We sell bench machines and small automation cells from a catalogue to workshops, technical schools and labs.
We need a small six-axis robot arm to load machines and move parts. It works in our fenced cell, from our existing control cabinet.

1. Carry 5 kg, with its centre of gravity up to 100 mm ahead of the tool face and 50 mm off the tool axis. Bear short downward forces of 125 N at the tool face, the load's weight included.
2. Reach 840 mm from the vertical base axis to the wrist centre.
3. Return to a taught point within 0.1 mm.
4. Turn at least 150° each way at the base and roll the wrist at least 180° each way. The three lower axes must reach 180°/s, the three wrist axes 300°/s.
5. Bolt to our cell plate with four M10 on a 154 mm square, located by two 6 mm pins 180 mm apart.
6. Take our tools: six M4 on a 25 mm circle, a 6 mm centring hole, and a 4 mm clocking pin 8.5 mm from the centre.
7. Run from the cabinet's 200 V AC servo drives, with 1,250 W of motors in total, through a plug at the base.
8. Bring four 4 mm air lines at 6 bar and twelve 24 V, 1 A wires to the forearm. Nothing may hang outside the arm.
9. Hold the load when power fails, and know its position at the next start.
10. If the control fails, base, shoulder and elbow must still be stopped physically.
11. Weigh no more than 40 kg, so that two people can place it.
12. Work indoors at 5 to 40 °C, in workshop dust, and stand wiping with a damp cloth.
13. Let a technician change any motor with hand tools, without rewiring the arm.
14. We expect to sell 300 a year. Factory cost should stay under €7,000 without the cabinet.

---

**What 5 kg asks at full stretch**

I number the axes J1 (base) to J6 (tool). J2 stands 50 mm ahead of J1, the upper arm is 380 mm long, and the wrist centre lies 410 mm along and 40 mm above J3. Reach is 50 + 380 + √(410² + 40²) = 842 mm. The tool face is 80 mm further out.

With the arm level, 49 N at the tool face gives J2 49 × 0.87 = 43 N m. I estimate the arm's own weight at another 70 N m. With the load's centre 100 mm ahead of the face, J2 needs about 118 N m and J3 about 49.

**Gears without backlash**

A planetary gear with 3 arcminutes of backlash would let the tool wander 0.8 mm at 0.92 m, eight times the allowance. J1 has no gravity load to take up that play. All six axes therefore get strain wave gears. Five are bought housed, with their own crossed roller bearings. J6 uses a smaller component set.

**Motors beside the joints**

A motor in line with the J2 reducer would end about 200 mm from the arm's midplane: the reducer's input end is at 81.5 mm and the motor is 118 mm long. It would also close the hollow centre that J1 and J4 need for wires. Hollow built-in motors would be shorter, but they need their own brakes, encoders and housings, which works against the cost aim.

I put standard servo motors beside the reducers and join them with toothed belts. The shoulder and upper arm then end about 102 mm from the midplane. There the belts run on one side and the wires on the other.

J2, J3 and J5 sit in forks, with the reducer on one side and a 50 × 65 × 7 mm bearing on the other. An arm hung from one cheek would save that bearing. But the reducer would take all the tilting load, and the wires would come out through the middle of the belt drive. At J2 and J3 they pass instead through a steel stub axle with a 38 mm bore.

**Keeping the J6 motor off the wrist**

An 88 mm motor placed in line behind the tool would make the wrist longer and heavier, and J3 has only about 3 N m in hand below its rated 52. The J6 motor stays in the forearm and drives a shaft on the J5 axis, then a pair of mitre gears. Play in those gears is divided by the 50:1 reducer behind them. Bending the wrist by 135° turns the tool by 135/50 = 2.7°, which the controller must correct.

**Six axes against their drives**

Steady motor torque is taken at 3,000 rpm and 75 % efficiency.

- J1 lifts no weight. Bringing the load to 180°/s in 0.25 s takes about 65 N m, and the arm roughly as much again. The size 25 reducer peaks at 204.
- J2 needs 118 N m. Its 400 W motor gives 1.27 × 180 × 0.75 = 171. The reducer is rated at 87, may average 140 and peaks at 217.
- J3 needs 49 N m. Its reducer is rated at 52 and its 200 W motor gives 56.
- J4 and J5 each need about 10 N m, against reducers rated at 22 and 16.
- J6 needs 49 × 0.05 = 2.5 N m, against 5.4.

J2 is the compromise. The next reducer has a flange of about 147 mm, and the shoulder cheeks are 124 mm across. Fitting it means a wider, heavier and dearer shoulder. A stretched arm raised by 45° already asks less than 87 N m, so I keep size 25. Its shorter life in fast work at full reach stays open until the buyer says what life is needed there.

At J2, peak torque puts 217/0.0285 = 7.6 kN on the output screw circle. Sixteen M4 screws, limited to 4 kN each on cast aluminium, hold only 7.7 kN at a friction of 0.12. Two diamond pins therefore carry the torque there, and likewise at J1, J3 and J5, while a pilot centres the link.

**Wires through turning joints**

The loom rises through a 24 mm acetal tube in J1 and crosses J4 in one of 16 mm. Loose greased cores, clamped on both sides of J1 to J4, can twist where a jacketed cable would resist. They and the air tubes fill just under half of the J4 bore. Each motor has separate small power and encoder plugs that pass that bore, so these leads need no connectors along the way.

**Stopping and restarting**

Every motor has a brake and an absolute encoder. A lithium cell on a small board behind the base's side lid keeps the encoders counting when the cabinet is off. So far only the board is drawn, not the cell.

J1 and J3 stop on 12 mm posts of 42CrMo4 steel with rubber rings; their hardening has still to be specified. At J1 a 16 mm dog meets an 18 mm ring at a radius of 113 mm. That costs about 8.6° each way and leaves a stop near 171.5°, beyond the working limit of 170°. J2 meets a rubber pad at the back and a cast land at the front.

**Eleven patterns for 300 arms**

Motors and reducers weigh about 13 kg. Some 12 kg of castings would become 32 kg in iron and take the arm past 40 kg, so the links are aluminium A356.

Milling the base from solid would start with a 248 × 204 × 170 mm block weighing 23 kg. Permanent moulds for eleven shapes are hard to recover over 300 arms a year. Sand casting suits the volume and allows cored hollows. It asks for walls of about 5 mm, 3.5 mm in the covers, with draft and 1.5 mm of stock on machined faces.

The upper arm is two castings joined on the midplane. The 67 mm recess under the J2 output screws is bored from that joint. In a one-piece arm, the only way in would be the 60.5 mm opening behind the opposite bearing.

Neck, wrist housing and turntable are machined from 6061. Motor plates are laser cut. Those of J1 to J4 are 6 mm aluminium on machined lands, so that the castings take the motors' heat. The two upper arm covers are alike, as are the two forearm covers and the two stub axles.

**Assembly and service**

The arm is built from the base outward. Upper arm and forearm are closed on the bench, where a straight driver reaches their screws. The loom is drawn in, plugs first, as the links go on. Slotted motor plates tension the belts, and covers go on last over gaskets. Gauge pins set the zeros of J1, J2, J3 and J5; marks serve J4 and J6.

The J1 motor comes out through the bottom hatch, so the arm must be unbolted for it. A new J4 belt means drawing part of the loom back. A new J1 belt goes on over the loom's lower end, once that is taken out of the connector panel.

The brakes of J2 and J3 leave with their motors, and the arm could then drop on the technician. A screw prop with a padded cradle must therefore be packed with each arm; it isn't in the model yet. Before such a motor is loosened, the tool comes off, the arm goes to its zero and a gauge pin locks that joint. The prop then stands on the cell plate under the forearm, clear of its sockets, 695 mm high and 300 mm ahead of J2 and J3. With the upper arm upright, the forearm's weight turns both axes with about 81 − 125 × 0.49 = 20 N m, so the prop carries about 67 N. The pin keeps the arm from being pushed off it. If the motor is dead, a helper guides the arm to zero while that brake is released from the cabinet.

**Check against the brief**

1. Load: met for short peaks, and for holding at J2, with 118 N m against the 140 allowed on average; holding isn't shown at J3. With 125 N at full stretch, J2 sees 70 + 109 = 179 N m against a peak of 217, and J3 81 against 107. In holding, J3 has only about 3 N m in hand on estimated weights, so the first arm must be weighed, and the forearm lightened if J3 needs more than 52. In fast work at full reach and load, J2 may average 140 to 160 N m, at or over the 140 its reducer allows, and last a quarter to a half of its rated life. That estimate is to be tested, and the controller has still to be set to slow such cycles until the average stays below 140 N m.
2. Reach: met, 842 mm.
3. Repeatability: to be tested.
4. Travel and speed: met. The base turns ±170° and the wrist rolls ±200°. The slowest lower axis reaches 200°/s and the slowest wrist axis 330°/s.
5. Cell plate: met, with four M10 holes on a 154 mm square and two 6 mm pin holes 180 mm apart.
6. Tool face: met, with six M4 on a 25 mm circle, a 6 mm centring hole and a 4 mm pin hole 8.5 mm from the centre. Its M4 threads are only 4.5 mm deep, so tool screws must be short.
7. Supply: met, 1,250 W at 200 V.
8. Air and wires: met, all inside: four 4 mm lines with 10 bar fittings, and twelve wires to a socket rated at 1.5 A. Life in twisting is to be tested.
9. Power loss: the J2 brake holds an estimated 229 N m against 118. The other brakes and the restart are to be tested.
10. Stops: missed at J1. They are fitted on J1 to J3 and are to be tested at full speed. I estimate an 18 kN blow at J1, with 230 MPa in one sharp corner, which is more than sand-cast A356 can be relied on to bear without yielding. Before release that corner must be eased, or the blow softened, until the casting surely bears it. The corner's radius, or the stroke of a longer buffer, has still to be worked out; the 20° of travel beyond the 150° asked leaves about 39 mm for such a buffer. J4 and J6 have only the controller's limits, so a control fault at J4 could overtwist the loom. Before release J4 needs a stop too, or proof by calculation that the loom survives.
11. Mass: met by estimate, about 30 kg.
12. Environment: to be tested. The bottom hatch has a gasket like the covers, as bare sheet on the casting would leave gaps for dust.
13. Motor change: met for J4 to J6 with the tool off, as their brakes leave too, and, once the prop exists, for J2 and J3 while their motors still run; missed at J1, and for a dead motor at J2 or J3. At J2 and J3 the prop and a gauge pin hold the arm while the brake is out with its motor, but a dead motor there takes a helper, to guide the arm to zero. The J1 motor always takes a second person, to lift the unbolted arm. The buyer should say whether a second person is acceptable in these cases, or, for J1, whether the cell plate can have an opening under the hatch.
14. Cost: not costed; all parts and work must be priced against the €7,000. Sand casting, standard motors and shared pieces serve it.

Two points on the castings are still open. At 65° back, the arm clears the shoulder's cast floor by only about 1.1 mm. Sand castings can vary by more, so that floor must be lowered or milled. Small shrinkage voids are likely in the thick places, so these castings should be X-rayed.

The model still has the tight clearance over the shoulder's floor, the sharp corner and unsoftened blow at the J1 stop, and no stop at J4.

design.py (build123d, millimetres) builds the pieces and their assembly, and ends with product, the parts list, where each made piece names the folder of its shop programs. Its other words: bodies: what moves as one, the first standing still; joins: how the copies of a body hold; joints: a tree, each at 0 in the pose drawn; couples: gears, screws, belts and cables; cables: drawn only; order: each copy with the way it comes from, and how far; show: about six seconds of the product at work; stands: false if it is held, hung or bolted down; mounted: what a wall, door or bench holds; part_of: the larger machine; yearly: how many are made in a year; spec: the ratings, loads, sizes and flows of such a product; drives: what moves each axis; tools: tool points with their payload; tolerances: datums, sizes and fits that matter, by piece. Part 1 of 5:

FILE: design.py
"""Six-axis industrial arm, 5 kg payload, 840 mm reach to the wrist centre.

Each link is built in its own frame: x forward (in the base, toward its rear box), y toward the belt side, z up, as with the upper arm upright and the forearm level.
At the zero of J4 the forearm lies the other way up, with its index screw under the pointer.
"""

import math
from collections import namedtuple
from functools import cache, partial

from build123d import *


# ---------------------------------------------------------------- axes
J2_X, J2_Z = 50, 318  # shoulder axis ahead of J1 and above the sole
UPPER_ARM = 380  # J2 to J3
J4_RISE = 40  # J3 to the forearm's axis
FOREARM = 410  # J3 to the wrist centre, along the forearm
HAND = 80  # wrist centre to the tool face
POSE = dict(J1=42, J2=-29, J3=6.7, J4=-108, J5=59, J6=0)  # degrees from the home position
# The controller's limits. J1 meets its stop at 171.5; J2 its pad at -66 and its land at 114; J3 its stop at -187.5 and 53.5; the wrist the forearm at 138.
TRAVEL = dict(J1=(-170, 170), J2=(-65, 110), J3=(-185, 51), J4=(-200, 200), J5=(-135, 135), J6=(-360, 360))  # J2, J3: forward and down count positive
ZERO_PIN, MARK_DEPTH = 4, 0.3  # at zero a gauge pin drops through a pair of holes at J1, J2, J3 and J5, and two scribed lines meet at J6

# ---------------------------------------------------------------- castings in general
WALL = 5
COVER_WALL = 3.5
STOCK = 1.5  # left on cast faces that are machined
DRAFT = 1.5
EDGE_ROUND = 3.5
REAM_ROOM = 0.8  # drilled beyond a reamed hole
LEAD = 0.5  # lead-in chamfer of seats
GASKET_T, GASKET_GAP = 1, 0.8  # EPDM, 50 Shore A, free and squeezed
RIM = 6  # width of the faces that covers sit on
BOSS = 10  # round a tapped hole
PRINT = 20  # a core runs on this far into the mould
FIT = 0.03  # comes off a pilot's diameter
# Each forked joint is located by its reducer's crossed rollers. The ball bearing opposite is tight in its seat (P7) and free to slide on its journal (g6).
SEAT_PRESS, JOURNAL_PLAY, END_FLOAT = 0.04, 0.02, 0.5
ALIGN = 0.2  # play that lets the stub axles and the J5 reducer centre on the opposite bearing before their screws are tightened
NIP = 0.1  # stays open between two pieces that clamp a bearing's ring
# The threads for a user's cable clips are blind, so that no screw can reach a belt or the harness.
DRESS_L, DRESS_BOSS = 5, {3: 9, 4: 10}  # length of the screws in them, and of their bosses by thread

STOP_D, STOP_FOOT, STOP_STUD, STOP_KEY = 12, (22, 4.5), 10.5, (6, 5)  # post and thread; foot across and high; stud's length; socket across flats and deep
STOP_RING, STOP_RING_GRIP = (18, 8), 0.4  # outside and width; its bore is so much under the post

# The forks of shoulder and upper arm are alike across their width.
FORK_GAP = 49  # half the gap, as cast
FORK_SEAT = 48  # reducer flange
FORK_FLOOR = 55  # floor of the pockets under the covers
FORK_HEADS = 56  # under the heads of the reducer's screws
FORK_PAD = 62  # motor plate
STUB_PAD = 58  # stub axle
CLIP_PAD = 64  # harness clips and earth terminals
FORK_SEAM = 70
FORK_SCREW = 77  # under the heads of the cover screws

# ---------------------------------------------------------------- base
FOOT, FOOT_T, FOOT_R = 204, 14.5, 8
FOOT_HOLES = [(x, y) for x in (-77, 77) for y in (-77, 77)]
ANCHOR_L = 30
FOOT_DOWELS = [(0, -90), (0, 90)]
BASE_D, BASE_H, DECK_T, BASE_WALL = 184, 170, 10, 5.5
BOX_X, BOX_Y, BOX_Z, BOX_WALL, BOX_BLEND = 146, 63, (5, 163), 8, 30
BOX_WINDOW = (92, 126)
BOX_MID = sum(BOX_Z) / 2
PANEL_T = 4
PANEL_X = BOX_X + GASKET_GAP
PANEL_SCREWS = [(y, BOX_MID + z) for y in (-56.5, 56.5) for z in (-73, 73)]
PLUG_Z = 72  # middle of the rectangular connector
PLUG_SIZE, PLUG_FLANGE, PLUG_HOUSING, HOOD, HOOD_TAPER = (43, 82), (104, 4), 26, (28, 98), (56, 72)  # lengths from the panel
HOOD_PANEL = (3, 0.6)  # the sunk panel in each side of the hood: its margin and depth
INSERT_BACK, AIR_FITTING_L, USER_SOCKET_L = 10, 15, 15  # behind their seats
GLAND_D, GLAND_L, GLAND_PITCH, GLAND_RIBS = 32, 30, 38, 12
LATCH = [(12, 19), (16, 14), (22, 17), (28, 30), (33, 27), (35, 21), (39, 23), (38, 33), (30, 40), (24, 44), (22, 52), (18, 52), (15, 38)]
LATCH_PINS, LATCH_EYE, LATCH_T = ((17, 20), (32, 31)), (25, 32), 1.5
PLUG_SCREWS = [(y, PLUG_Z + z) for y in (-16, 16) for z in (-46, 46)]
PLUG_CUTOUT = (35, 76)
AIR_INLETS = [(37, z) for z in (36, 54, 72, 90)]
EARTH_STUD = (-40, 137)
EARTH_BLOCK_X, BASE_EARTHS = (126, 138.5), [(40, z) for z in (111, 123, 135)]  # inside the panel's frame: supply, panel and harness
LID, LID_WINDOW, LID_Z, LID_SEAT, LID_T = (100, 124), (68, 96), 88, 94, 4  # over the J1 belt and the encoders' cell
LID_SCREWS = [(x, LID_Z + z) for x in (-42, 42) for z in (-54, 0, 54)]
BOARD, BOARD_POST = (84, 28, 1.6), 10
BOARD_SOCKET, CELL_PEGS = (-27, -10), [(-21.2, 9.5), (25.2, -2.5)]
BOARD_HOLES = [(u, v) for u in (-38, 38) for v in (-10, 10)]
HATCH_X, HATCH_Y, HATCH_SEAT, HATCH_T, FLOOR_T = (-78, 99), 63, 4.5, 1.5, 10
HATCH_SCREWS = [(x, y) for x in (-52, 0, 52) for y in (-57.5, 57.5)]
J1_STOP, J1_STOP_SEAT, J1_STOP_L = (113, 0), 159, STOP_RING[1]
J1_STOP_BOSS, J1_STOP_RIB = (34, 146), (14, 151)  # width and underside of a boss and of a rib from wall to wall, under the box's roof
J1_LAND, J1_LAND_CUTTER = (26, 60, 33, 50), (80, 26, 24)  # two blocks under the deck carry the motor's plate; size and place of the cutter that faces each
EARTH_SCREW, EARTH_SEAT = (130, -8), 162.5

# ---------------------------------------------------------------- shoulder
RING_D, RING_Z = 204, (172, 190)
HEAD_R = 62  # cheeks round J2
# Outline of a cheek from the front foot to the rear foot: rim point, point of the cover's ridge, fullness of the cover there.
CHEEK = [((70, 186), (0, 186), 1.7), ((72, 218), (4, 224), 2.2), ((79, 243), (12, 256), 2.3), ((90, 266), (26, 284), 2.3),
         *(((J2_X + HEAD_R * math.cos(math.radians(a)), J2_Z + HEAD_R * math.sin(math.radians(a))), (J2_X, J2_Z), 2.3) for a in range(-30, 151, 30)),
         ((-27, 315), (30, 290), 2.3), ((-50, 276), (14, 256), 2.7), ((-64, 232), (4, 224), 2.5), ((-69, 186), (0, 186), 1.7)]
SHOULDER_COVER_H = 30
SHELF_Z = (196.5, 200.5)  # closes a cover above the turntable screws
SHOULDER_COVER_SCREWS = [(64.5, 201), (78, 256), (105, 332), (36.5, 373), (-20, 315), (-61, 201)]
SHOULDER_DRESS, SHOULDER_DRESS_SEAT = [(43, 269), (-6, 284)], 99.5  # pads for a user's cable clips
DOME = [(101, 192), (92, 222), (66, 250)]  # radius and height
SADDLE = [(120, 233, 0), (55, 252.5, 20), (25, 254.5, 30), (-0.5, 276.5, 30), (-90, 312.5, 0)]  # floor of the fork: its front is a land on which the arm lies flat
DOG_X, DOG_Y, DOG_Z = (95, 119), 8, (166, 178)  # meets the J1 stop; its inside and underside are machined to pass the base's cast barrel and box
DOG_BLEND_Y, DOG_BLEND_Z = 34, (172.5, 190)  # above the stop it spreads into the ring
TURNTABLE_D, TURNTABLE_SEAT, TURNTABLE_TOP = 176, 181, 197
LEDGE_R, LEDGE_PITCH = 81, 9  # screws, dowels and zero hole on the two ledges
J2_BELT_ANGLE, J2_MOTOR_ANGLE, SHOULDER_HARNESS_ANGLE = 49, 82, 85  # slopes of the belt, the motor's flange and the harness
J2_PAD, J2_PAD_MET = (16, 50, 8), (-66, 66)  # a pad of 90 Shore A at the rear of that floor; the angle of J2 and the height on the arm at which it is met
J2_ZERO, SHOULDER_EARTH = (-49, 7), (-8, 296)  # the first from J2

# ---------------------------------------------------------------- upper arm
BARREL_R = 60
ARM_SIDE = [(45, 56), (100, 49.5), (157, 43), (207, 45.5), (290, 49), (UPPER_ARM, 52)]  # height, half depth
ARM_FLANK = [(60, 45), (105, 48), (157, 54), (185, 62), (212, FORK_SEAM + STOCK)]  # height, half width
NOTCH_Z, NOTCH_R = 257, 38
BARREL_END, ARM_WEB = 38, 50  # beside the J2 reducer; inside the wall under the covers
ARM_COVER_Z, ARM_COVER_R = 207, (44, 51)  # centre of the lower end; lower and upper radius
ARM_COVER_STEP, ARM_COVER_TOP, ARM_BULGE_R = 86, 102, (33, 40)
ARM_COVER_SCREWS = [(s * x, z) for s in (1, -1) for x, z in ((31, 184), (41.5, 266), (45, 349))] + [(0, UPPER_ARM + 46)]
ARM_DRESS, ARM_DRESS_SEAT = [(-15, 294), (15, 294)], 101
ARM_SCREWS, ARM_SCREW_SEAT, ARM_GROOVE = [(s * x, z) for s in (1, -1) for x, z in ((55, 8), (45.5, 87), (37.5, 157))], 6, 10.5
FORK_SCREWS = [(-35.5, 250), (35.5, 250)]
ARM_DOWELS, DOWEL = [(0, -54), (40, 122)], (5, 12, 3)  # diameter, length, standing proud
# A diamond pin has a round shank, which is pressed in, and a head that slides in the other piece and bears only on two lands.
# At a reducer's output the pilot centres the link, and two such pins bear round the axis. Elsewhere a round dowel locates, and one such pin clocks.
DIAMOND_PLAY, DIAMOND_LAND, DIAMOND_FLANK, PULL_THREAD = 0.01, 2, 25, 4.5  # g6; width of the lands; angle of the flats beside them; depth of the shank's M3 thread
TIGHT_HOLE = DOWEL[0] - 0.03  # in the piece that holds a dowel or a shank, so that it neither turns nor walks out
PIN_POSITION = 0.03  # tolerance of position of the pins' holes
J2_STOP, J2_STOP_SEAT = (33, 66), -51.5
ARM_WINDOW, ARM_EARTH = (24, 168, 245), (-30.5, 205)  # half width, foot and head of the window for the harness

# ---------------------------------------------------------------- elbow
ELBOW_X, ELBOW_Y, ELBOW_Z = (-56, 77), 46, (-60, 92)
ELBOW_ROUND, BELLY_R = 22, 40
# The cap's sides are drawn in, so that its corners pass the round throat of the arm's fork
CAP = [(0, 0, 0, 22, 8), (12, 2.5, 1.5, 23, 9), (21, 5, 8, 22, 11), (27, 9, 18, 21, 12), (29, 15, 28, 20, 12)]  # depth; sides and top drawn in; upper and lower corner
CAP_SCREWS, CAP_SEAT = [(y, z) for y in (-37, 37) for z in (-49, 66)], -64
J3_STOP_R, J3_STOP_ANGLE, J3_STOP_L = 68.5, 23, 28
RELIEF_X, RELIEF_Z, RELIEF_FLOOR = (0, 60), (-32, 39.5), 43  # the hollow beside the J3 reducer, on whose floor the stop stands
J4_FLANGE_HEADS, J4_HEAD_CUTTER, J3_ZERO = 68.5, 30, (30, -42)
BULKHEAD_X, BULKHEAD_TOP, BULKHEAD_GAP = (29.5, 37.5), 8, (19, 23.5)  # carries the J4 motor's plate; half its opening for the belt, at the motor and at J4
BULKHEAD_SEAT = [(-34, 20, 10.5), (-34, -52.5, 15), (20, -52.5, 10.5), (20, 20, 10.5)]
ELBOW_LANDS = [(-2, 8, 75, 100), (17, 27, 75, 100), (28, 51, 22, 34)]  # inside the cap's rim, between the ways of the J4 reducer's screws
BRACKET_SCREWS, ELBOW_EARTH = [(3, 80), (22, 80)], (34, 28)  # on them
POINTER_SCREWS, POINTER_SEAT, POINTER_T = [(61, 0), (70, 0)], 91, 4

# ---------------------------------------------------------------- forearm
NECK_X, NECK_Y, NECK_Z, NECK_CHAMFER = (83, 140), 48, 45, 14
TONGUE_X, TONGUE_Y, TONGUE_Z = 114, 38, 30
NECK_SCREWS, NECK_SEAT = [(127, -15), (127, 15)], 44
NECK_BOLTS, NECK_BOLT_SEAT, NECK_BOLT_L = [(y, z) for y in (-36.5, 36.5) for z in (-33.5, 33.5)], 89, 65  # draw the forearm against the neck
INDEX_SCREW = (93, 0)
FORE_TIP_R, FORE_SEAM, FORE_PAD, FORE_WEB = 42, 52, 41, 35
FORE_GAP, FORE_SEAT, FORE_NOTCH_X, FORE_NOTCH_R = 43, 42, 334, 32
FORE_COVER_X, FORE_COVER_STEP, FORE_COVER_TOP, FORE_COVER_WALL, FORE_SCREW = 150, 60, 66, 3.6, 56.5
FORE_BULGE_X, FORE_BULGE_R = 228, 33  # rear centre and radius of the raised panel over the belt
FORE_COVER_SCREWS = [(x, s * z) for s in (1, -1) for x, z in ((166, 37), (281, 37.5), (390, 36.5))] + [(FOREARM + 36.5, 0)]
FORE_DRESS, FORE_DRESS_SEAT = [(356, -15), (356, 15)], 70
PULLEY_ROOM = (44, 63.2)  # milled inside the covers
FORE_WINDOW, FORE_CLIP_WINDOW, FORE_HEADS = (180, 322, 21.5), 160, 48
FORE_EARTH, FORE_EARTH_SEAT, J5_ZERO = (192, -29), 44, (37, 25)  # the last as radius and angle
AIR_OUTLETS, USER_SOCKET, OUTLET_SEAT = [(197, y) for y in (-26, -8.7, 8.7, 26)], (265, 0), 44

# ---------------------------------------------------------------- wrist
# Lengths are taken from the wrist centre, toward the tool or across the fork.
WRIST_D, WRIST_X, WRIST_ROUND = 76, (-32, 56), 20
WRIST_FLAT, WRIST_FLAT_END, WRIST_WEB = 29, 42, 5
WRIST_RING_D, WRIST_RING_X, WRIST_RING_PCD, WRIST_SPIGOT = 74, 64, 66, 6
O_RING, O_RING_GROOVE, LIP_SEAL = (47.5, 1.5), (52, 54), (33, 40, 4)
SEAL_CAP_D, SEAL_CAP_X, SEAL_CAP_PCD = 57, (72.5, 77), 49
TOOL_D, TOOL_PCD, TOOL_BORE = 33, 25, 6
TOOL_PIN = (4, 5)  # and clocked by a pin in the inner hole at the zero mark, which is reamed to this size and depth
MITRE_TEETH, MITRE_MODULE, MITRE_FACE, MITRE_BACK = 20, 1, 4.5, 19  # apex to the gear's back
SHAFT_D, SHAFT_END, SHAFT_FLAT, MITRE_SET = 8, 7.5, 0.5, 15
SPLINE_X = 37  # rear face of the J6 circular spline
J6_HOLDER_D, J6_HOLDER_T, J6_FRONT_BEARING = 24, 3, 27
CUP_FLOOR, CLAMP_T, ADAPTER_X = 3, 2, 66
CROSS_PILOT, CROSS_PCD, CROSS_BEARING_Y, CROSS_HEADS, CROSS_OUTER_BEARING = 32, 39, 50.5, 48, 41
CROSS_O_RING, CROSS_GROOVE, CROSS_SEAL, CROSS_RECESS = (29, 1.5), (23, 25), (10, 18, 4), (26, 1)  # they keep the grease off the J6 belt, and its pulley off the cartridge

# ---------------------------------------------------------------- drives
# Hollow strain wave units: the flange seats on z = 0, the output looks up, the input end down. Sizes 25 and 20 are the high-torque type.
Reducer = namedtuple("Reducer", "size ratio rated peak grams od flange pcd n m body depth out_z out_d out_pcd out_n out_m bore in_d in_z in_pcd dowels")
SIZE25 = Reducer(25, 100, 87, 204, (1430, 320, 230), 115, 9, 102, 12, 4, 90, 27.5, 21, 76, 57, 16, 4, 29, 42, 33.5, 35.5, (21.5, (45, 225)))
SIZE20 = Reducer(20, 100, 52, 107, (900, 220, 140), 95, 8, 84, 12, 3, 74, 25.5, 19, 62, 46, 8, 4, 21, 34, 31.5, 27.5, (23, (22.5, 202.5)))
SIZE17 = Reducer(17, 80, 22, 43, (660, 160, 120), 84, 7, 74, 12, 3, 64, 28.5, 20, 54, 40, 12, 3, 19, 32, 33.5, 25.5, (0, ()))
FLAT17 = Reducer("17 flat", 100, 16, 37, (340, 115, 55), 80, 7, 71, 8, 3, 62, 7.5, 20, 50, 23, 6, 4, 11, 27, 12.5, 20.5, (20, (90, 270)))
REDUCERS = dict(J1=SIZE25, J2=SIZE25._replace(ratio=120, peak=217), J3=SIZE20, J4=SIZE17, J5=FLAT17)
CUP_RATIO, CUP_TORQUE = 50, (5.4, 18)  # J6 has a cup component set, size 14
OUTPUT_PROUD, PILOT = 3, 2  # the output stands proud of its housing; the link's pilot grips this much of it
CUP_OD, CUP_W, CUP_PCD, CUP_PD, CUP_DEPTH, CUP_BOSS, CUP_BORE, CUP_BOSS_PCD, CUP_HUB, CUP_SHAFT = 50, 6, 44, 35.56, 18.5, 23, 11, 17, 4, 6

# AC servo motors with brake and absolute encoder: the flange seats on z = 0, the shaft looks up.
# Their sockets look toward the angle "sockets", or sit on the tail if it is None.
Motor = namedtuple("Motor", "watts grams frame length flange pilot pcd screws shaft shaft_l sockets")
W400 = Motor(400, 1600, 60, 118, 6, 50, 70, (45, 135, 225, 315), 14, 30, None)
W100 = Motor(100, 650, 40, 100, 6, 30, 46, (45, 225), 8, 20, 0)
MOTORS = dict(J1=W400._replace(sockets=270), J2=W400, J3=W400._replace(watts=200, grams=1250, length=101),
              J4=W100, J5=W100._replace(sockets=180), J6=W100._replace(watts=50, grams=520, length=88, sockets=180))
BRAKE_L, ENCODER_L, SOCKET = 28, 22, (8, 10, 14)
LEAD_PLUG, PLUG_NOSE = (7, 9, 10), (6, 7, 3)  # the plug on each lead passes the narrowest bore, that of J4, beside the other leads
KEYS = {14: (5, 20, 6, 3, 2.3), 8: (3, 16, 3, 1.8, 1.4)}  # by shaft, as servo motors have them: width and height, length, start; depth in the shaft and in the hub
PLATE_T, PLATE_SLIDE, PLATE_TAKE_UP = 4, 2, 1  # a plate slides toward its reducer to take the belt, and away to tension it
EARS_40 = [(u, v) for u in (-9, 9) for v in (-27, 27)]
# The plates of J1 to J4 are thick aluminium. They lie on heat paste, right beside their motors, on milled lands of the castings, which take the heat.
# Their screws stand clear of the belts, so that a straight driver tightens them while a belt is taut.
SINK_T = 6
J1_PLATE, J1_PLATE_SCREWS = 123.5, [(x, y) for x in (36, 49) for y in (-42, 42)]
J2_PLATE_SCREWS, J2_LANDS = [(-18, -42), (12, -43), (-2, -61), (41, 10)], [(-25, 21, -68, -34), (35, 48, -2, 18)]
J3_PLATE_SCREWS, J3_LANDS = [(48, -8), (48, 8), (-40, 0)], [(35, 62, -27, 27), (-47, -34, -12, 12)]
J4_PLATE_SCREWS = [(-26, -12), (-26, 12), (15, 25)]
J4_BELT_LEAN = 4.5  # keeps the J4 motor off the J3 hub

# HTD belts: pitch, width, pitch line to tooth land, back. Their pulleys, 5M and 3M to JB/T 7512.2: a groove's root radius, depth, flank angle and tip radius, and the face.
Profile = namedtuple("Profile", "pitch width land back root depth flare tip face")
HTD5, HTD3 = Profile(5, 9, 0.57, 1.1, 1.56, 2.16, 7, 0.48, 11), Profile(3, 6, 0.38, 0.8, 0.91, 1.28, 7, 0.3, 8)
Belt = namedtuple("Belt", "profile teeth driven driver")
BELTS = dict(J1=Belt(HTD5, 57, 36, 28), J2=Belt(HTD5, 71, 36, 24), J3=Belt(HTD5, 90, 28, 24),
             J4=Belt(HTD3, 75, 42, 32), J5=Belt(HTD3, 154, 36, 36), J6=Belt(HTD3, 100, 24, 24))
PULLEY_HUB, PULLEY_WEB, BELT_BEYOND = 6.5, 3, 1.5  # a hub's length and wall; a belt runs this far beyond its reducer's input end
BELT_LIFT = dict(J1=0.5, J5=0.5, J6=0.5)  # these belts run over a plate or the forearm: a narrower motor pulley holds them so much further from their motors
J6_BELT_Y = 56

SUPPORT = (50, 65, 7)  # thin section bearing opposite J2, J3 and J5
SUPPORT_Y = 45  # its outer face at J2 and J3
SMALL_BEARING = (8, 16, 5)  # 688
OUTPUT_BEARING = (25, 41, 8)  # crossed rollers of J6
STUB_PILOT, STUB_FLANGE, STUB_PCD, STUB_BORE, STUB_T = 66, 82, 74, 38, 4
Tube = namedtuple("Tube", "od bore flange pcd length mouth")
J1_TUBE, J4_TUBE, TUBE_FLANGE_T = Tube(27, 24, 46, 38, 76, 2), Tube(18, 16, 31, 24.5, 81, 1.2), 2.5
NECK_FLOOR, LINK_WEB = 104, 7

# ---------------------------------------------------------------- harness
AIR_TUBE = 4
Clip = namedtuple("Clip", "bore rise arm")  # P-clips: the bundle lies so high over the foot, and so far from the screw, whose head passes the loop
CLIP14, CLIP15, CLIP16, CLIP18, SLEEVE_CLIP = Clip(14, 9.3, 14), Clip(15, 9.8, 14.5), Clip(16, 10.3, 15), Clip(18, 11.3, 16), Clip(25, 13.5, 19)
CLIP_BAND, CLIP_FOOT = 12, 2
BEND, WINDOW_BEND, LOOP_BEND, CLIP_AT = 20, 22, 28, 52  # bends at rest, at the shoulder's window, and that work; a spring sleeve is clipped so far from its joint
LOOP_X, LOOP_Y, LOOP_Z = 112, 20, (109, 134)  # the slack behind the panel, which lets it come out by a hand's breadth
LANE_Y, LANE_CLIP_X, LANE_POST = -45, 26, 70  # beside the J1 motor; the clip hangs on a post under its plate
TURNTABLE_CLIP_Y, CLIP_SPACER, SHOULDER_GRIP_AT = -33, 5, 74
ARM_LANE, ARM_CLIMB, ARM_GRIP_Z = -14, (160, 197.5), 215  # up the arm's hollow, and out round the J3 motor's tail
# Between the grips on both sides of J3 the harness lies slack: in a bow under the arm's cover, and in a loop up through the elbow.
ARM_BOW = (32, 232, 308)  # its swing, foot and head
ELBOW_LANE, ELBOW_LOOP_X, ELBOW_GRIP_X = (-21, 75), 42, -42  # forward and up, then back under the roof to its grip
CAP_BEND, CAP_DIP, CAP_DIP_END = 24, (6, 30), 0  # the slack of J4: round under the cap to below its axis, and up to it again
BRACKET_T = 3  # also the radius of its bend
FORE_CLIP_X, FORE_POST = 172, 25

# Screws at reducers, bearings and stops are class 12.9. Under heads that bear on cast aluminium, M4 is tightened to 4 kN only; dowels carry the torque of J1, J2, J3 and J5.
# All go in with medium thread locker, which also seals the grease plug and the six through holes of the tool flange.
# ISO 4762 and its holes: pitch, head, key, clearance hole, counterbore.
Thread = namedtuple("Thread", "pitch head key clear sink")
THREADS = {2.5: Thread(0.45, 4.5, 2, 2.9, 5), 3: Thread(0.5, 5.5, 2.5, 3.4, 6), 4: Thread(0.7, 7, 3, 4.5, 8), 5: Thread(0.8, 8.5, 4, 5.5, 11),
           6: Thread(1, 10, 5, 6.6, 11), 8: Thread(1.25, 13, 6, 9, 14), 10: Thread(1, 16, 8, 11, 18), 12: Thread(1.5, 18, 10, 13.5, 20),
           16: Thread(1.5, 24, 14, 17, 26)}  # M10 to M16: fine pitch, for fittings and stops

BUTTON = {2.5: 4.7, 3: 5.7, 4: 7.6, 5: 9.5, 6: 10.5, 8: 14, 10: 17.5}  # heads of ISO 7380
WASHERS = {3: (3.2, 7, 0.5), 4: (4.3, 9, 0.8), 10: (10.5, 20, 2)}  # ISO 7089
TOOTHED_WASHER, LUG_T, LUG_L = (4.3, 8, 0.5), 0.8, 18  # DIN 6798 for M4, pressed flat; ring terminals

# ================================================================ sketch and feature helpers
WAYS = {s + a: Vector(*(int(s + "1") * (a == b) for b in "XYZ")) for s in "+-" for a in "XYZ"}
UP = (Align.CENTER, Align.CENTER, Align.MIN)
DOWN = (Align.CENTER, Align.CENTER, Align.MAX)


def view(way, level):
    """The sketch plane square to an axis. Its coordinates are y, z across X; x, z across Y; x, y across Z."""
    return {"X": Plane.YZ.offset(level), "Y": Plane.XZ.offset(-level), "Z": Plane.XY.offset(level)}[way[-1]]


def spots(way, level, points):
    """Places on that plane, each with its z along way."""
    plane = view(way, level)
    return [Location(Plane(plane.from_local_coords(p), plane.x_dir, WAYS[way])) for p in points]


def mount(way, level, centre=(0, 0), angle=0):
    """One such place, with its x at an angle on that plane."""
    plane = view(way, level)
    return Location(Plane(plane.from_local_coords(centre), plane.from_local_coords(polar(1, angle)) - plane.origin, WAYS[way]))


def polar(radius, angle, centre=(0, 0)):
    return (centre[0] + radius * math.cos(math.radians(angle)), centre[1] + radius * math.sin(math.radians(angle)))


def bolt_circle(pcd, count, start=0, centre=(0, 0)):
    return [polar(pcd / 2, start + 360 * k / count, centre) for k in range(count)]


def turned(points, angle, centre=(0, 0)):
    return [polar(v, angle + 90, polar(u, angle, centre)) for u, v in points]


def rounded(corners):
    """A face through corners (u, v, radius)."""
    points, ends, edges = [Vector(*c[:2]) for c in corners], [], []
    for k, (point, (*_, radius)) in enumerate(zip(points, corners)):
        back, ahead = (points[k - 1] - point).normalized(), (points[(k + 1) % len(points)] - point).normalized()
        half = math.acos(back.dot(ahead)) / 2
        ends.append([point + way * (radius and radius / math.tan(half)) for way in (back, ahead)])
        if radius:
            edges.append(Edge.make_three_point_arc(ends[-1][0], point + (back + ahead).normalized() * (radius / math.sin(half) - radius), ends[-1][1]))
    edges += [Edge.make_line(a[1], b[0]) for a, b in zip(ends, ends[1:] + ends[:1])]
    face = Face(Wire(edges))
    return face if face.normal_at().Z > 0 else -face


def box_face(u0, u1, v0, v1, radius=0):
    return rounded([(u0, v0, radius), (u1, v0, radius), (u1, v1, radius), (u0, v1, radius)])


def disc(d, centre=(0, 0)):
    return Face(Wire.make_circle(d / 2, Plane((*centre, 0))))


def oblong(first, r1, second, r2):
    """A face with two round ends of unlike radius."""
    angle = math.degrees(math.atan2(second[1] - first[1], second[0] - first[0]))
    open_by = math.degrees(math.acos((r1 - r2) / math.dist(first, second)))
    a, b, c, d = (polar(r, angle + s * open_by, p) for p, r, s in ((first, r1, 1), (first, r1, -1), (second, r2, -1), (second, r2, 1)))
    return Face(Wire([Edge.make_three_point_arc(a, polar(r1, angle + 180, first), b), Edge.make_line(b, c),
                      Edge.make_three_point_arc(c, polar(r2, angle, second), d), Edge.make_line(d, a)]))


def prism(face, axis, start, end):
    return Solid.extrude(view(axis, start) * face, WAYS["+" + axis[-1]] * (end - start))


def lofted(axis, sections, ruled=False):
    """A solid through (level, face) sections."""
    return Solid.make_loft([(view(axis, level) * face).outer_wire() for level, face in sections], ruled)


def crowned(outline, half, crown):
    """A body across Y whose outline(inset) draws in by crown toward both sides: its draft from the parting at y = 0."""
    return lofted("Y", [(-half, outline(crown)), (0, outline(0)), (half, outline(crown))], ruled=True)


def spun(profile, axis="Z", centre=(0, 0)):
    """A body of revolution through (radius, level) points, about an axis."""
    body = Solid.revolve(Face(Wire.make_polygon([(r, 0, level) for r, level in profile])), 360, Axis.Z)
    return body.transform_shape(Plane(spots("+" + axis, 0, [centre])[0]).reverse_transform)


def columns(points, d, start, end, axis="Y"):
    return [prism(disc(d, p), axis, start, end) for p in points]


def bosses(points, d, start, end):
    """Drafted bosses along Y, d across at their free end."""
    root = d / 2 + abs(end - start) * math.tan(math.radians(DRAFT))
    return [spun([(0, start), (root, start), (d / 2, end), (0, end)], "Y", p) for p in points]


# The machined features of the piece that was built last, in order, for its programs.
Feature = namedtuple("Feature", "kind name way top floor size where")
FEATURES = []


def cut_round(way, top, points, profile):
    """Cuts a profile of (radius, depth) at each point."""
    tool = spun([(r, -depth) for r, depth in [(0, profile[0][1]), *profile]])
    add([place * tool for place in spots(way, top, points)], mode=Mode.SUBTRACT)


def section(*corners):
    """The half section of a turned piece: corners of (radius, z), (radius, z, chamfer) or (radius, z, 0, fillet)."""
    points = []
    for k, corner in enumerate(corners):
        r, z, broken, radius = (*corner, 0, 0)[:4]
        beside = [Vector(r, z) + (Vector(*other[:2]) - Vector(r, z)).normalized() * broken for other in (corners[k - 1], corners[(k + 1) % len(corners)])]
        points += [(p.X, p.Y, 0) for p in beside] if broken else [(r, z, radius)]
    FEATURES.append(Feature("turn", "profile", "+Z", None, None, None, points))
    return Plane.XZ * rounded(points)


def profiled(way, top, floor, sketch):
    """The outline of a piece that is milled from a block."""
    FEATURES.append(Feature("outline", "outline", way, top, floor, None, sketch))
    return sketch


def blank(sketch):
    """The outline of a piece that is cut from sheet."""
    FEATURES.append(Feature("sheet", "blank", "+Z", None, None, None, sketch))
    return sketch


def pierced(face, *openings):
    return face.cut(*(o for group in openings for o in group)).face()


def discs(d, points):
    return [disc(d, p) for p in points]


def grooved(name, start, end, root, d):
    FEATURES.append(Feature("groove", name, "+Z", start, end, (root, d), None))
    add(spun([(root / 2, start), (d, start), (d, end), (root / 2, end)]), mode=Mode.SUBTRACT)


def threaded(name, start, end, m):
    """An outside thread of a turned piece; it stays plain."""
    FEATURES.append(Feature("thread", name, "+Z", start, end, m, None))


def faced(name, way, level, sketch=box_face(-600, 600, -600, 600)):
    """Takes off all that stands beyond a level."""
    top = level + int(way[0] + "1") * 50
    FEATURES.append(Feature("face", name, way, top, level, None, sketch))
    add(prism(sketch, way, level, top), mode=Mode.SUBTRACT)


def milled(name, way, top, floor, sketch, corner):
    """A flat floor, open toward way; corner is the smallest radius of its walls."""
    FEATURES.append(Feature("mill", name, way, top, floor, corner, sketch))
    add(prism(sketch, way, floor, top), mode=Mode.SUBTRACT)


def bored(name, way, top, floor, d, points=((0, 0),), mouth=None):
    """A round pocket. With mouth, the level at which it opens, it is an H7 seat with a lead-in."""
    FEATURES.append(Feature("bore", name, way, top, floor, (d, mouth), points))
    depth, rim = abs(top - floor), abs(top - (mouth or top))
    lead = [(d / 2, 0)] if mouth is None else [(d / 2 + LEAD + rim, 0), (d / 2, rim + LEAD)]
    cut_round(way, top, points, [*lead, (d / 2, depth), (0, depth)])


def back_faced(name, way, level, d, bore, centre):
    """A seat on the far side of a wall, reached through its bore."""
    FEATURES.append(Feature("back", name, way, level, level, (d, bore), [centre]))
    cut_round(way, level, [centre], [(d / 2, 0), (d / 2, 2 * STOCK), (0, 2 * STOCK)])


def back_spot_faced(name, way, level, d, bore, centre, points):
    """Seats on the far side of a wall: a disc cutter goes in through the bore, and from its centre out to each point."""
    FEATURES.append(Feature("undercut", name, way, level, level, (d, bore, centre), points))
    far = level - int(way[0] + "1") * 2 * STOCK
    add([prism(oblong(centre, d / 2, p, d / 2), way, level, far) for p in points], mode=Mode.SUBTRACT)


def drilled(name, way, top, floor, d, points, reamed=False):
    FEATURES.append(Feature("ream" if reamed else "drill", name, way, top, floor, d, points))
    depth = abs(top - floor)
    below = [(d / 2 - 0.1, depth), (d / 2 - 0.1, depth + REAM_ROOM), (0, depth + REAM_ROOM + 0.3 * (d - 0.2))] if reamed else [(0, depth + 0.3 * d)]
    cut_round(way, top, points, [(d / 2, 0), (d / 2, depth), *below])


def spot_faced(name, way, top, floor, d, points):
    FEATURES.append(Feature("spot", name, way, top, floor, d, points))
    cut_round(way, top, points, [(d / 2, 0), (d / 2, abs(top - floor)), (0, abs(top - floor))])


def counterbored(name, way, top, seat, floor, m, points):
    spot_faced(name, way, top, seat, THREADS[m].sink, points)
    drilled(name, way, seat, floor, THREADS[m].clear, points)


def tapped(name, way, top, depth, m, points):
    """A thread of that depth, drilled two pitches deeper."""
    FEATURES.append(Feature("tap", name, way, top, top - int(way[0] + "1") * depth, m, points))
    core, drill = (m - THREADS[m].pitch) / 2, depth + 2 * THREADS[m].pitch
    cut_round(way, top, points, [(m / 2, 0), (m / 2, depth), (core, depth), (core, drill), (0, drill + 0.6 * core)])


def scribed(name, top, start, end):
    """A V-line of 90 degrees in a face that looks up, along x and out over its edge."""
    FEATURES.append(Feature("scribe", name, "+Z", top, top - MARK_DEPTH, None, [(start, 0), (end, 0)]))
    add(prism(rounded([(0, top - MARK_DEPTH, 0), (MARK_DEPTH, top, 0), (-MARK_DEPTH, top, 0)]), "X", start, end), mode=Mode.SUBTRACT)
    cut_round("+Z", top, [(start, 0)], [(MARK_DEPTH, 0), (0, MARK_DEPTH)])


def pitch_radius(teeth, profile):
    return teeth * profile.pitch / (2 * math.pi)


def centres(belt):
    """Distance between the pulleys of an endless belt."""
    r1, r2 = pitch_radius(belt.driven, belt.profile), pitch_radius(belt.driver, belt.profile)
    free = belt.teeth * belt.profile.pitch - math.pi * (r1 + r2)
    return (free + math.sqrt(free ** 2 - 8 * (r1 - r2) ** 2)) / 4


def flange_holes(unit, start=0, centre=(0, 0)):
    return bolt_circle(unit.pcd, unit.n, start, centre)


def output_holes(unit, start=0, centre=(0, 0)):
    return bolt_circle(unit.out_pcd, unit.out_n, start, centre)


def motor_holes(motor, centre=(0, 0)):
    return [polar(motor.pcd / 2, a, centre) for a in motor.screws]


def output_dowels(unit):
    return [polar(unit.dowels[0], a) for a in unit.dowels[1]]


def ledge_holes(*steps):
    return [polar(LEDGE_R, side * (90 - k * LEDGE_PITCH)) for side in (1, -1) for k in steps]


def across(points):
    """Places on the upper arm, as its cable half sees them: it is built on the belt side and then turned round."""
    return [(-x, z) for x, z in points]


# Places on the side views of the links.
J2 = (J2_X, J2_Z)
J3 = (0, UPPER_ARM)
J4 = (0, J4_RISE)
J5 = (FOREARM, 0)
J2_MOTOR = polar(-centres(BELTS["J2"]), J2_BELT_ANGLE, J2)
J3_MOTOR = (0, UPPER_ARM - centres(BELTS["J3"]))
J5_MOTOR = (FOREARM - centres(BELTS["J5"]), 0)
J6_MOTOR = (FOREARM - centres(BELTS["J6"]), 0)
J2_EARS = turned(J2_PLATE_SCREWS, J2_MOTOR_ANGLE, J2_MOTOR)
J3_EARS = turned(J3_PLATE_SCREWS, 90, J3_MOTOR)
J3_STOP = polar(J3_STOP_R, J3_STOP_ANGLE)
J2_FLANGE_SCREWS = flange_holes(SIZE25, J2_BELT_ANGLE + 15, J2)
J3_FLANGE_SCREWS = flange_holes(SIZE20, 15, J3)
J4_SCREW_ANGLES = [a - J4_BELT_LEAN for a in (45, 75, 105, 135, 165, 225, 255, 285)]  # where a driver passes the J3 hub and bearing
J4_FLANGE_SCREWS = [polar(SIZE17.pcd / 2, a, J4) for a in J4_SCREW_ANGLES]
J5_FLANGE_SCREWS = flange_holes(FLAT17, 22.5, J5)
J2_STUB_SCREWS = bolt_circle(STUB_PCD, 6, SHOULDER_HARNESS_ANGLE + 30, J2)
J3_STUB_SCREWS = bolt_circle(STUB_PCD, 6, 0, J3)
SHOULDER_CLIP = turned([(-CLIP_AT, SLEEVE_CLIP.arm)], SHOULDER_HARNESS_ANGLE, J2)
SHOULDER_GRIP = turned([(-SHOULDER_GRIP_AT, -CLIP16.arm)], SHOULDER_HARNESS_ANGLE, J2)
ARM_CLIP = turned([(-CLIP_AT, SLEEVE_CLIP.arm)], 90, J3)
ARM_GRIP = (CLIP15.arm, ARM_GRIP_Z)
TURNTABLE_SCREWS, TURNTABLE_DOWELS, J1_ZERO = ledge_holes(-2, 0, 2), ledge_holes(-1), ledge_holes(1)[0]

# The harness leaves the shoulder's hollow by a window, and runs under the covers at TRUNK_Y.
TRUNK_Y, WINDOW_Z = -CLIP_PAD - SLEEVE_CLIP.rise, TURNTABLE_TOP + CLIP_SPACER + CLIP18.rise
SHOULDER_WINDOW = (J2_X - (J2_Z - WINDOW_Z) / math.tan(math.radians(SHOULDER_HARNESS_ANGLE)), WINDOW_Z)
TURNTABLE_CLIP = (SHOULDER_WINDOW[0] - CLIP18.arm, TURNTABLE_CLIP_Y)
BRACKET_Y, ELBOW_CLIP = ELBOW_LANE[0] + CLIP15.rise, (ELBOW_GRIP_X, ELBOW_LANE[1] - CLIP15.arm)
FORE_CLIP = (FORE_CLIP_X, -CLIP14.arm)
J1_MOTOR = (centres(BELTS["J1"]), 0)
J4_MOTOR = polar(-centres(BELTS["J4"]), 90 - J4_BELT_LEAN, J4)
J4_EARS = turned(J4_PLATE_SCREWS, 90 - J4_BELT_LEAN, J4_MOTOR)

# Levels that follow from the reducers.
J1_OUTPUT, J4_OUTPUT = BASE_H + SIZE25.out_z, ELBOW_X[1] + SIZE17.out_z
J2_OUTPUT, J3_OUTPUT, J5_OUTPUT = FORK_SEAT - SIZE25.out_z, FORK_SEAT - SIZE20.out_z, FORE_SEAT - FLAT17.out_z
J4_PLATE = BULKHEAD_X[0] - SINK_T
LANE_Z, LANE_CLIP = J1_PLATE - LANE_POST - CLIP18.rise, (LANE_CLIP_X, LANE_Y + CLIP18.arm)
SPLINE_FRONT, CUP_END = SPLINE_X + CUP_W, SPLINE_X + CUP_W + CUP_DEPTH
OUTPUT_FRONT = WRIST_RING_X + OUTPUT_BEARING[2]
CUP_SCREWS, SPLINE_SCREWS = bolt_circle(CUP_BOSS_PCD, 6), bolt_circle(CUP_PCD, 6)
RING_SCREWS, SEAL_CAP_SCREWS, CROSS_SCREWS = bolt_circle(WRIST_RING_PCD, 8, 22.5), bolt_circle(SEAL_CAP_PCD, 10, 18), bolt_circle(CROSS_PCD, 4, 45)


# ================================================================ outer shapes, as cast
def lid_face(size, grow=0.0, radius=6):
    return box_face(-size[0] / 2 - grow, size[0] / 2 + grow, LID_Z - size[1] / 2 - grow, LID_Z + size[1] / 2 + grow, radius)


@cache
def base_skin():
    def foot(inset):
        return box_face(-FOOT, FOOT, -2 * STOCK + inset, FOOT_T + 2.3 - inset)

    def rear_box(inset):
        return box_face(40, BOX_X + STOCK + 1 - inset, BOX_Z[0] - 1 + inset, BOX_Z[1] + 1 - inset, 2)

    r, rear = BASE_D / 2, BOX_X + 10
    blend = [(rear, BOX_Y, 0), (r - 22.5, BOX_Y, BOX_BLEND), (r - 42, BOX_Y + 13.5, 0)]
    with BuildPart() as box:
        add(crowned(rear_box, BOX_Y + 15, 1.5))
        add(prism(rounded([*blend, *((x, -y, radius) for x, y, radius in blend[::-1])]), "Z", 0, BASE_H), mode=Mode.INTERSECT)
    with BuildPart() as skin:
        add(crowned(foot, FOOT / 2 + 1, 1.8))
        add(prism(rounded([(FOOT / 2 + 1, 0, 0), (FOOT / 2 - 0.8, FOOT / 2, FOOT_R), (0.8 - FOOT / 2, FOOT / 2, FOOT_R), (-FOOT / 2 - 1, 0, 0)]), "Z", -10, 30), mode=Mode.INTERSECT)
        fillet(skin.faces().sort_by(Axis.Z)[-1].edges().filter_by(lambda edge: edge.center().Y > 1), EDGE_ROUND)
        mirror(about=Plane.XZ)
        with BuildSketch(Plane.XZ):
            add(rounded([(0, 8, 0), (r + 7.5, 8, 0), (r + 7.5, FOOT_T - 0.5, 0), (r, FOOT_T + 0.5, 6), (r, BASE_H + 5, 0), (0, BASE_H + 5, 0)]))
        revolve(axis=Axis.Z)
        add(crowned(lambda inset: box_face(-FOOT, FOOT, -10, BASE_H + STOCK + 2 - inset), FOOT / 2 + 2, 2), mode=Mode.INTERSECT)
        add(box.part)
        add(lofted("Y", [(r - 22, lid_face(LID, 0.7)), (LID_SEAT + STOCK, lid_face(LID))]))
    return skin.part


def cheek_outline(inset=0.0, rise=0.0, wall=0.0):
    """A shoulder cheek; with rise (0 to 1), the contour of its cover at that share of the cover's height."""
    points = []
    for rim, ridge, fullness in CHEEK:
        out = Vector(rim) - Vector(ridge)
        points.append(Vector(ridge) + out.normalized() * ((out.length - wall - inset) * (1 - rise ** fullness) ** (1 / fullness)))
    edge = Edge.make_spline(points, parameters=[k / (len(points) - 1) for k in range(len(points))])
    return Face(Wire([edge, Edge.make_line(points[-1], points[0])]))


def saddle(drop=0.0):
    """All that lies above the floor of the shoulder's fork."""
    return rounded([*((x, z - drop, r) for x, z, r in SADDLE), (SADDLE[-1][0], 400, 0), (SADDLE[0][0], 400, 0)])


def dome(inset, foot):
    """The swelling over the shoulder's ring, standing on a foot of (radius, height) points."""
    arc = [(r - inset, 0, z - k * inset / 3) for k, (r, z) in enumerate(DOME)]
    rest = Wire.make_polygon([arc[-1], (0, 0, arc[-1][2] + 1), *((r, 0, z) for r, z in foot), arc[0]], close=False)
    return Solid.revolve(Face(Wire([Edge.make_three_point_arc(*arc), *rest.edges()])), 360, Axis.Z).rotate(Axis.Z, 180)


def dog_blend():
    """A buttress that carries the dog's blow into the ring."""
    (low, high), root, end = DOG_BLEND_Z, DOG_X[0] - 5, math.sqrt((RING_D / 2 - 1) ** 2 - DOG_BLEND_Y ** 2)

    def side(tip, inset):
        return rounded([(root + inset, low + inset, 0), (tip, low + inset, 1), (tip, DOG_Z[1] + 2 - inset, 2), (root + 3, high + 4 - 4 * inset, 0), (root + inset, high + 4 - 4 * inset, 0)])

    sections = [(-DOG_BLEND_Y, end, 1), (-DOG_Y - 1, DOG_X[1] + 0.2, 0.25), (0, DOG_X[1] + 0.5, 0), (DOG_Y + 1, DOG_X[1] + 0.2, 0.25), (DOG_BLEND_Y, end, 1)]
    return lofted("Y", [(y, side(tip, inset)) for y, tip, inset in sections], ruled=True)


@cache
def shoulder_skin():
    """With the fork still filled."""
    low, top, r, seam = RING_Z[0] - STOCK, RING_Z[1] + 1, RING_D / 2, FORK_SEAM + STOCK
    with BuildPart() as skin:
        add(dome(0, [(0, top - 6), (DOME[0][0], top - 6)]))
        add(prism(box_face(-120, 120, 100, 400), "Y", -seam + 0.5, seam - 0.5), mode=Mode.INTERSECT)
        add(spun([(0, low - 2), (r, low), (r, top - 3), (r - 1.5, top), (60, top + 1.5), (0, top + 1.5)]).rotate(Axis.Z, 180))
        add(crowned(lambda inset: cheek_outline(inset - 1), seam, 1.5))
        add(crowned(lambda inset: box_face(DOG_X[0] - 2 + inset, DOG_X[1] - inset, DOG_Z[0] - STOCK + inset, DOG_Z[1] - inset, 1.5), DOG_Y, 0.3))
        add(dog_blend())
    return skin.part


def fork_gap():
    return prism(saddle(), "Y", -FORK_GAP, FORK_GAP)


def shoulder_cover_body(wall=0.0):
    start, height = FORK_SEAM + GASKET_GAP, SHOULDER_COVER_H - wall
    sections = [(start + height * rise, cheek_outline(0.5, rise, wall)) for rise in (0, 0.3, 0.55, 0.75, 0.88, 0.95, 0.985, 0.998)]
    return lofted("Y", [(start - 2 * STOCK - wall, cheek_outline(0.3, 0, wall)), *sections])


def arm_outline(inset=0.0):
    """The upper arm from the side."""
    r0, r1 = BARREL_R + 0.5 - inset, ARM_SIDE[-1][1] - inset
    edges = [Edge.make_three_point_arc((-r0, 0), (0, -r0), (r0, 0)), Edge.make_three_point_arc((r1, UPPER_ARM), (0, UPPER_ARM + r1), (-r1, UPPER_ARM))]
    for s in (1, -1):
        points = [(s * r0, 0), *((s * (x - inset), z) for z, x in ARM_SIDE)]
        edges.append(Edge.make_spline(points, [(0, UPPER_ARM), (0, UPPER_ARM)], parameters=[z / UPPER_ARM for _, z in points], scale=False))
    return Face(Wire(edges))


def beyond_flank(inset=0.0):
    """All that lies outside the flank, which flares from the barrel to the fork."""
    points = [(y - inset, z) for z, y in ARM_FLANK]
    flare = Edge.make_spline(points, [(0, 1), (0.4, 1)])
    rest = Wire.make_polygon([points[-1], (points[-1][0], 500), (120, 500), (120, -100), (points[0][0], -100), points[0]], close=False)
    return prism(Face(Wire([flare, *rest.edges()])), "X", -100, 100)


def arm_cover_outline(inset=0.0, radii=ARM_COVER_R):
    return oblong((0, ARM_COVER_Z), radii[0] - inset, J3, radii[1] - inset)


@cache
def arm_skin():
    """The half on the belt side, with the fork still filled."""
    seam = FORK_SEAM + STOCK
    with BuildPart() as skin:
        add(lofted("Y", [(-STOCK, arm_outline()), (seam + 1, arm_outline(1.4))], ruled=True))
        add(beyond_flank(), mode=Mode.SUBTRACT)
        fillet(skin.edges().filter_by(lambda edge: edge.bounding_box().min.Y > BARREL_END and edge.geom_type != GeomType.LINE), EDGE_ROUND)
        add(bosses([(0, ARM_COVER_Z)], 2 * ARM_COVER_R[0] - 1.5, 50, seam + 0.2))
    return skin.part


def arm_notch(grow=0.0):
    return prism(box_face(-FORK_GAP - grow, FORK_GAP + grow, NOTCH_Z - grow, 500, NOTCH_R + grow), "X", -70, 70)


def arm_cover_body(wall=0.0):
    start, step, top = FORK_SEAM + GASKET_GAP - STOCK - wall, ARM_COVER_STEP - wall, ARM_COVER_TOP - wall
    skirt = [(start, 0), (step - 11, 0.3), (step - 6, 1.8), (step - 2, 5.5), (step, 11.5)]
    bulge = [(step - 4, -0.5), (top - 12, 0.3), (top - 6, 3.5), (top - 2, 9.5), (top, 18)]
    return lofted("Y", [(y, arm_cover_outline(inset + wall)) for y, inset in skirt]).fuse(
        lofted("Y", [(y, arm_cover_outline(inset + wall * (1 - inset / 25), ARM_BULGE_R)) for y, inset in bulge]))

def elbow_section(side=0.0, top=0.0, upper=ELBOW_ROUND, lower=8):
    y, z0, z1 = ELBOW_Y - side, ELBOW_Z[0] + side, ELBOW_Z[1] - top
    return rounded([(-y, z0 + 1, lower), (0, z0, 400), (y, z0 + 1, lower), (y, z1 - 1, upper), (0, z1, 300), (-y, z1 - 1, upper)])


def elbow_body(wall=0.0):
    front, rear = (ELBOW_X[1] + STOCK + 0.5, ELBOW_X[0] - STOCK - 0.5) if not wall else (ELBOW_X[1] - 10, ELBOW_X[0] - 20)

    def side(inset):
        belly, step = 68 - 1.3 * wall - inset, -11 + wall / 2 + inset
        return rounded([(rear + inset, ELBOW_Z[0] - 2 + wall + inset, 0), (belly, ELBOW_Z[0] - 2 + wall + inset, BELLY_R - wall), (belly, step - 6, 3),
                        (front - inset, step, 3), (front - inset, 100, 0), (rear + inset, 100, 0)])

    return prism(elbow_section(wall, wall, ELBOW_ROUND - wall, 8 - wall / 2), "X", -90, 90) & crowned(side, ELBOW_Y + 1, 1)


def cap_body(wall=0.0):
    start = ELBOW_X[0] - GASKET_GAP
    sections = [(start - depth + (wall * depth / CAP[-1][0] if depth else STOCK + wall), elbow_section(side + wall * (1 - side / 25), top + wall * (1 - side / 25), upper - wall, lower - wall))
                for depth, side, top, upper, lower in CAP]
    return lofted("X", sections)


def octagon(y, z, chamfer, radius=0):
    return rounded([(sy * (y - chamfer * a), sz * (z - chamfer * (1 - a)), radius) for sy, sz, order in ((1, 1, (0, 1)), (-1, 1, (1, 0)), (-1, -1, (0, 1)), (1, -1, (1, 0))) for a in order])


def fore_outline(inset=0.0, start=NECK_X[1] - STOCK - 1, corner=0):
    """The forearm from the side."""
    z, r = NECK_Z - inset, FORE_TIP_R - inset
    with BuildSketch() as outline:
        with BuildLine():
            Polyline((FOREARM, r), (start + inset, z), (start + inset, -z), (FOREARM, -r))
            ThreePointArc((FOREARM, -r), (FOREARM + r, 0), (FOREARM, r))
        make_face()
        if corner:
            fillet(outline.vertices().group_by(Axis.X)[0], corner)
    return outline.face()


@cache
def fore_skin():
    """With the fork still filled."""
    root, seam = NECK_X[1], FORE_SEAM + STOCK
    with BuildPart() as skin:
        add(crowned(fore_outline, seam, 1))
        add(lofted("X", [(root - 5, octagon(NECK_Y - 2, NECK_Z + 1, NECK_CHAMFER + 2)), (root + 25, octagon(NECK_Y + 10, NECK_Z + 1, 2)), (FOREARM + 60, octagon(NECK_Y + 10, NECK_Z + 1, 2))], ruled=True), mode=Mode.INTERSECT)
        add(lofted("Y", [(y, box_face(TONGUE_X + x, root + 5, -z, z)) for y, x, z in (
            (-TONGUE_Y - STOCK, 1, TONGUE_Z - 11), (-TONGUE_Y + 11, 0.7, TONGUE_Z + STOCK), (0, 0, TONGUE_Z + STOCK + 0.7), (TONGUE_Y - 11, 0.7, TONGUE_Z + STOCK), (TONGUE_Y + STOCK, 1, TONGUE_Z - 11))], ruled=True))
    return skin.part


def fore_notch():
    return prism(box_face(FORE_NOTCH_X, FOREARM + 80, -FORE_GAP, FORE_GAP, FORE_NOTCH_R), "Z", -60, 60)


def fore_cover_outline(inset=0.0):
    return fore_outline(inset + 1, FORE_COVER_X - 1, 24 - 0.8 * inset)


def fore_cover_body(wall=0.0):
    start, step, top = FORE_SEAM + GASKET_GAP - STOCK - wall, FORE_COVER_STEP - wall, FORE_COVER_TOP - wall
    skirt = [(start, 0), (step - 5, 0.4), (step - 2.5, 1.6), (step - 0.8, 4), (step, 7.5)]
    bulge = [(step - 2, 0), (top - 5, 0.8), (top - 2.5, 3.2), (top - 0.8, 6.8), (top, 11)]
    return lofted("Y", [(y, fore_cover_outline(inset + wall * (1 - inset / 25))) for y, inset in skirt]).fuse(
        lofted("Y", [(y, oblong((FORE_BULGE_X, 0), r, J5, r - 0.5)) for y, inset in bulge for r in [FORE_BULGE_R - inset - wall * (1 - inset / 15)]]))


# ================================================================ link frames
BASE = Pos(0, 0, ANCHOR_L - FOOT_T - WASHERS[10][2])  # the sole lies on the cell's mounting plate, and the anchor bolts end in that plate
SHOULDER = BASE * Rot(0, 0, 180 + POSE["J1"])
ARM = SHOULDER * Pos(J2_X, 0, J2_Z) * Rot(0, POSE["J2"], 0)
ELBOW = ARM * Pos(0, 0, UPPER_ARM) * Rot(0, POSE["J3"], 0)
FORE = ELBOW * Pos(0, 0, J4_RISE) * Rot(180 + POSE["J4"], 0, 0)
WRIST = FORE * Pos(FOREARM, 0, 0) * Rot(0, POSE["J5"], 0)
FLANGE = WRIST * Rot(POSE["J6"], 0, 0)


# ================================================================ base
def earth_block(margin, end):
    (y, low), (_, high) = BASE_EARTHS[0], BASE_EARTHS[-1]
    return box_face(y - margin, end, low - margin, high + margin, 4.5)


def j1_lands():
    """They hang from the deck on both sides of the belt, clear of the reducer."""
    front, rear, near, far = J1_LAND
    sides = [rounded([(front, s * near, 3), (rear, s * near, 3), (rear, s * far, 10), (front, s * far, 3)]) - disc(SIZE25.body + WALL) for s in (1, -1)]
    return [prism(side.face(), "Z", J1_PLATE + SINK_T - STOCK, BASE_H) for side in sides]
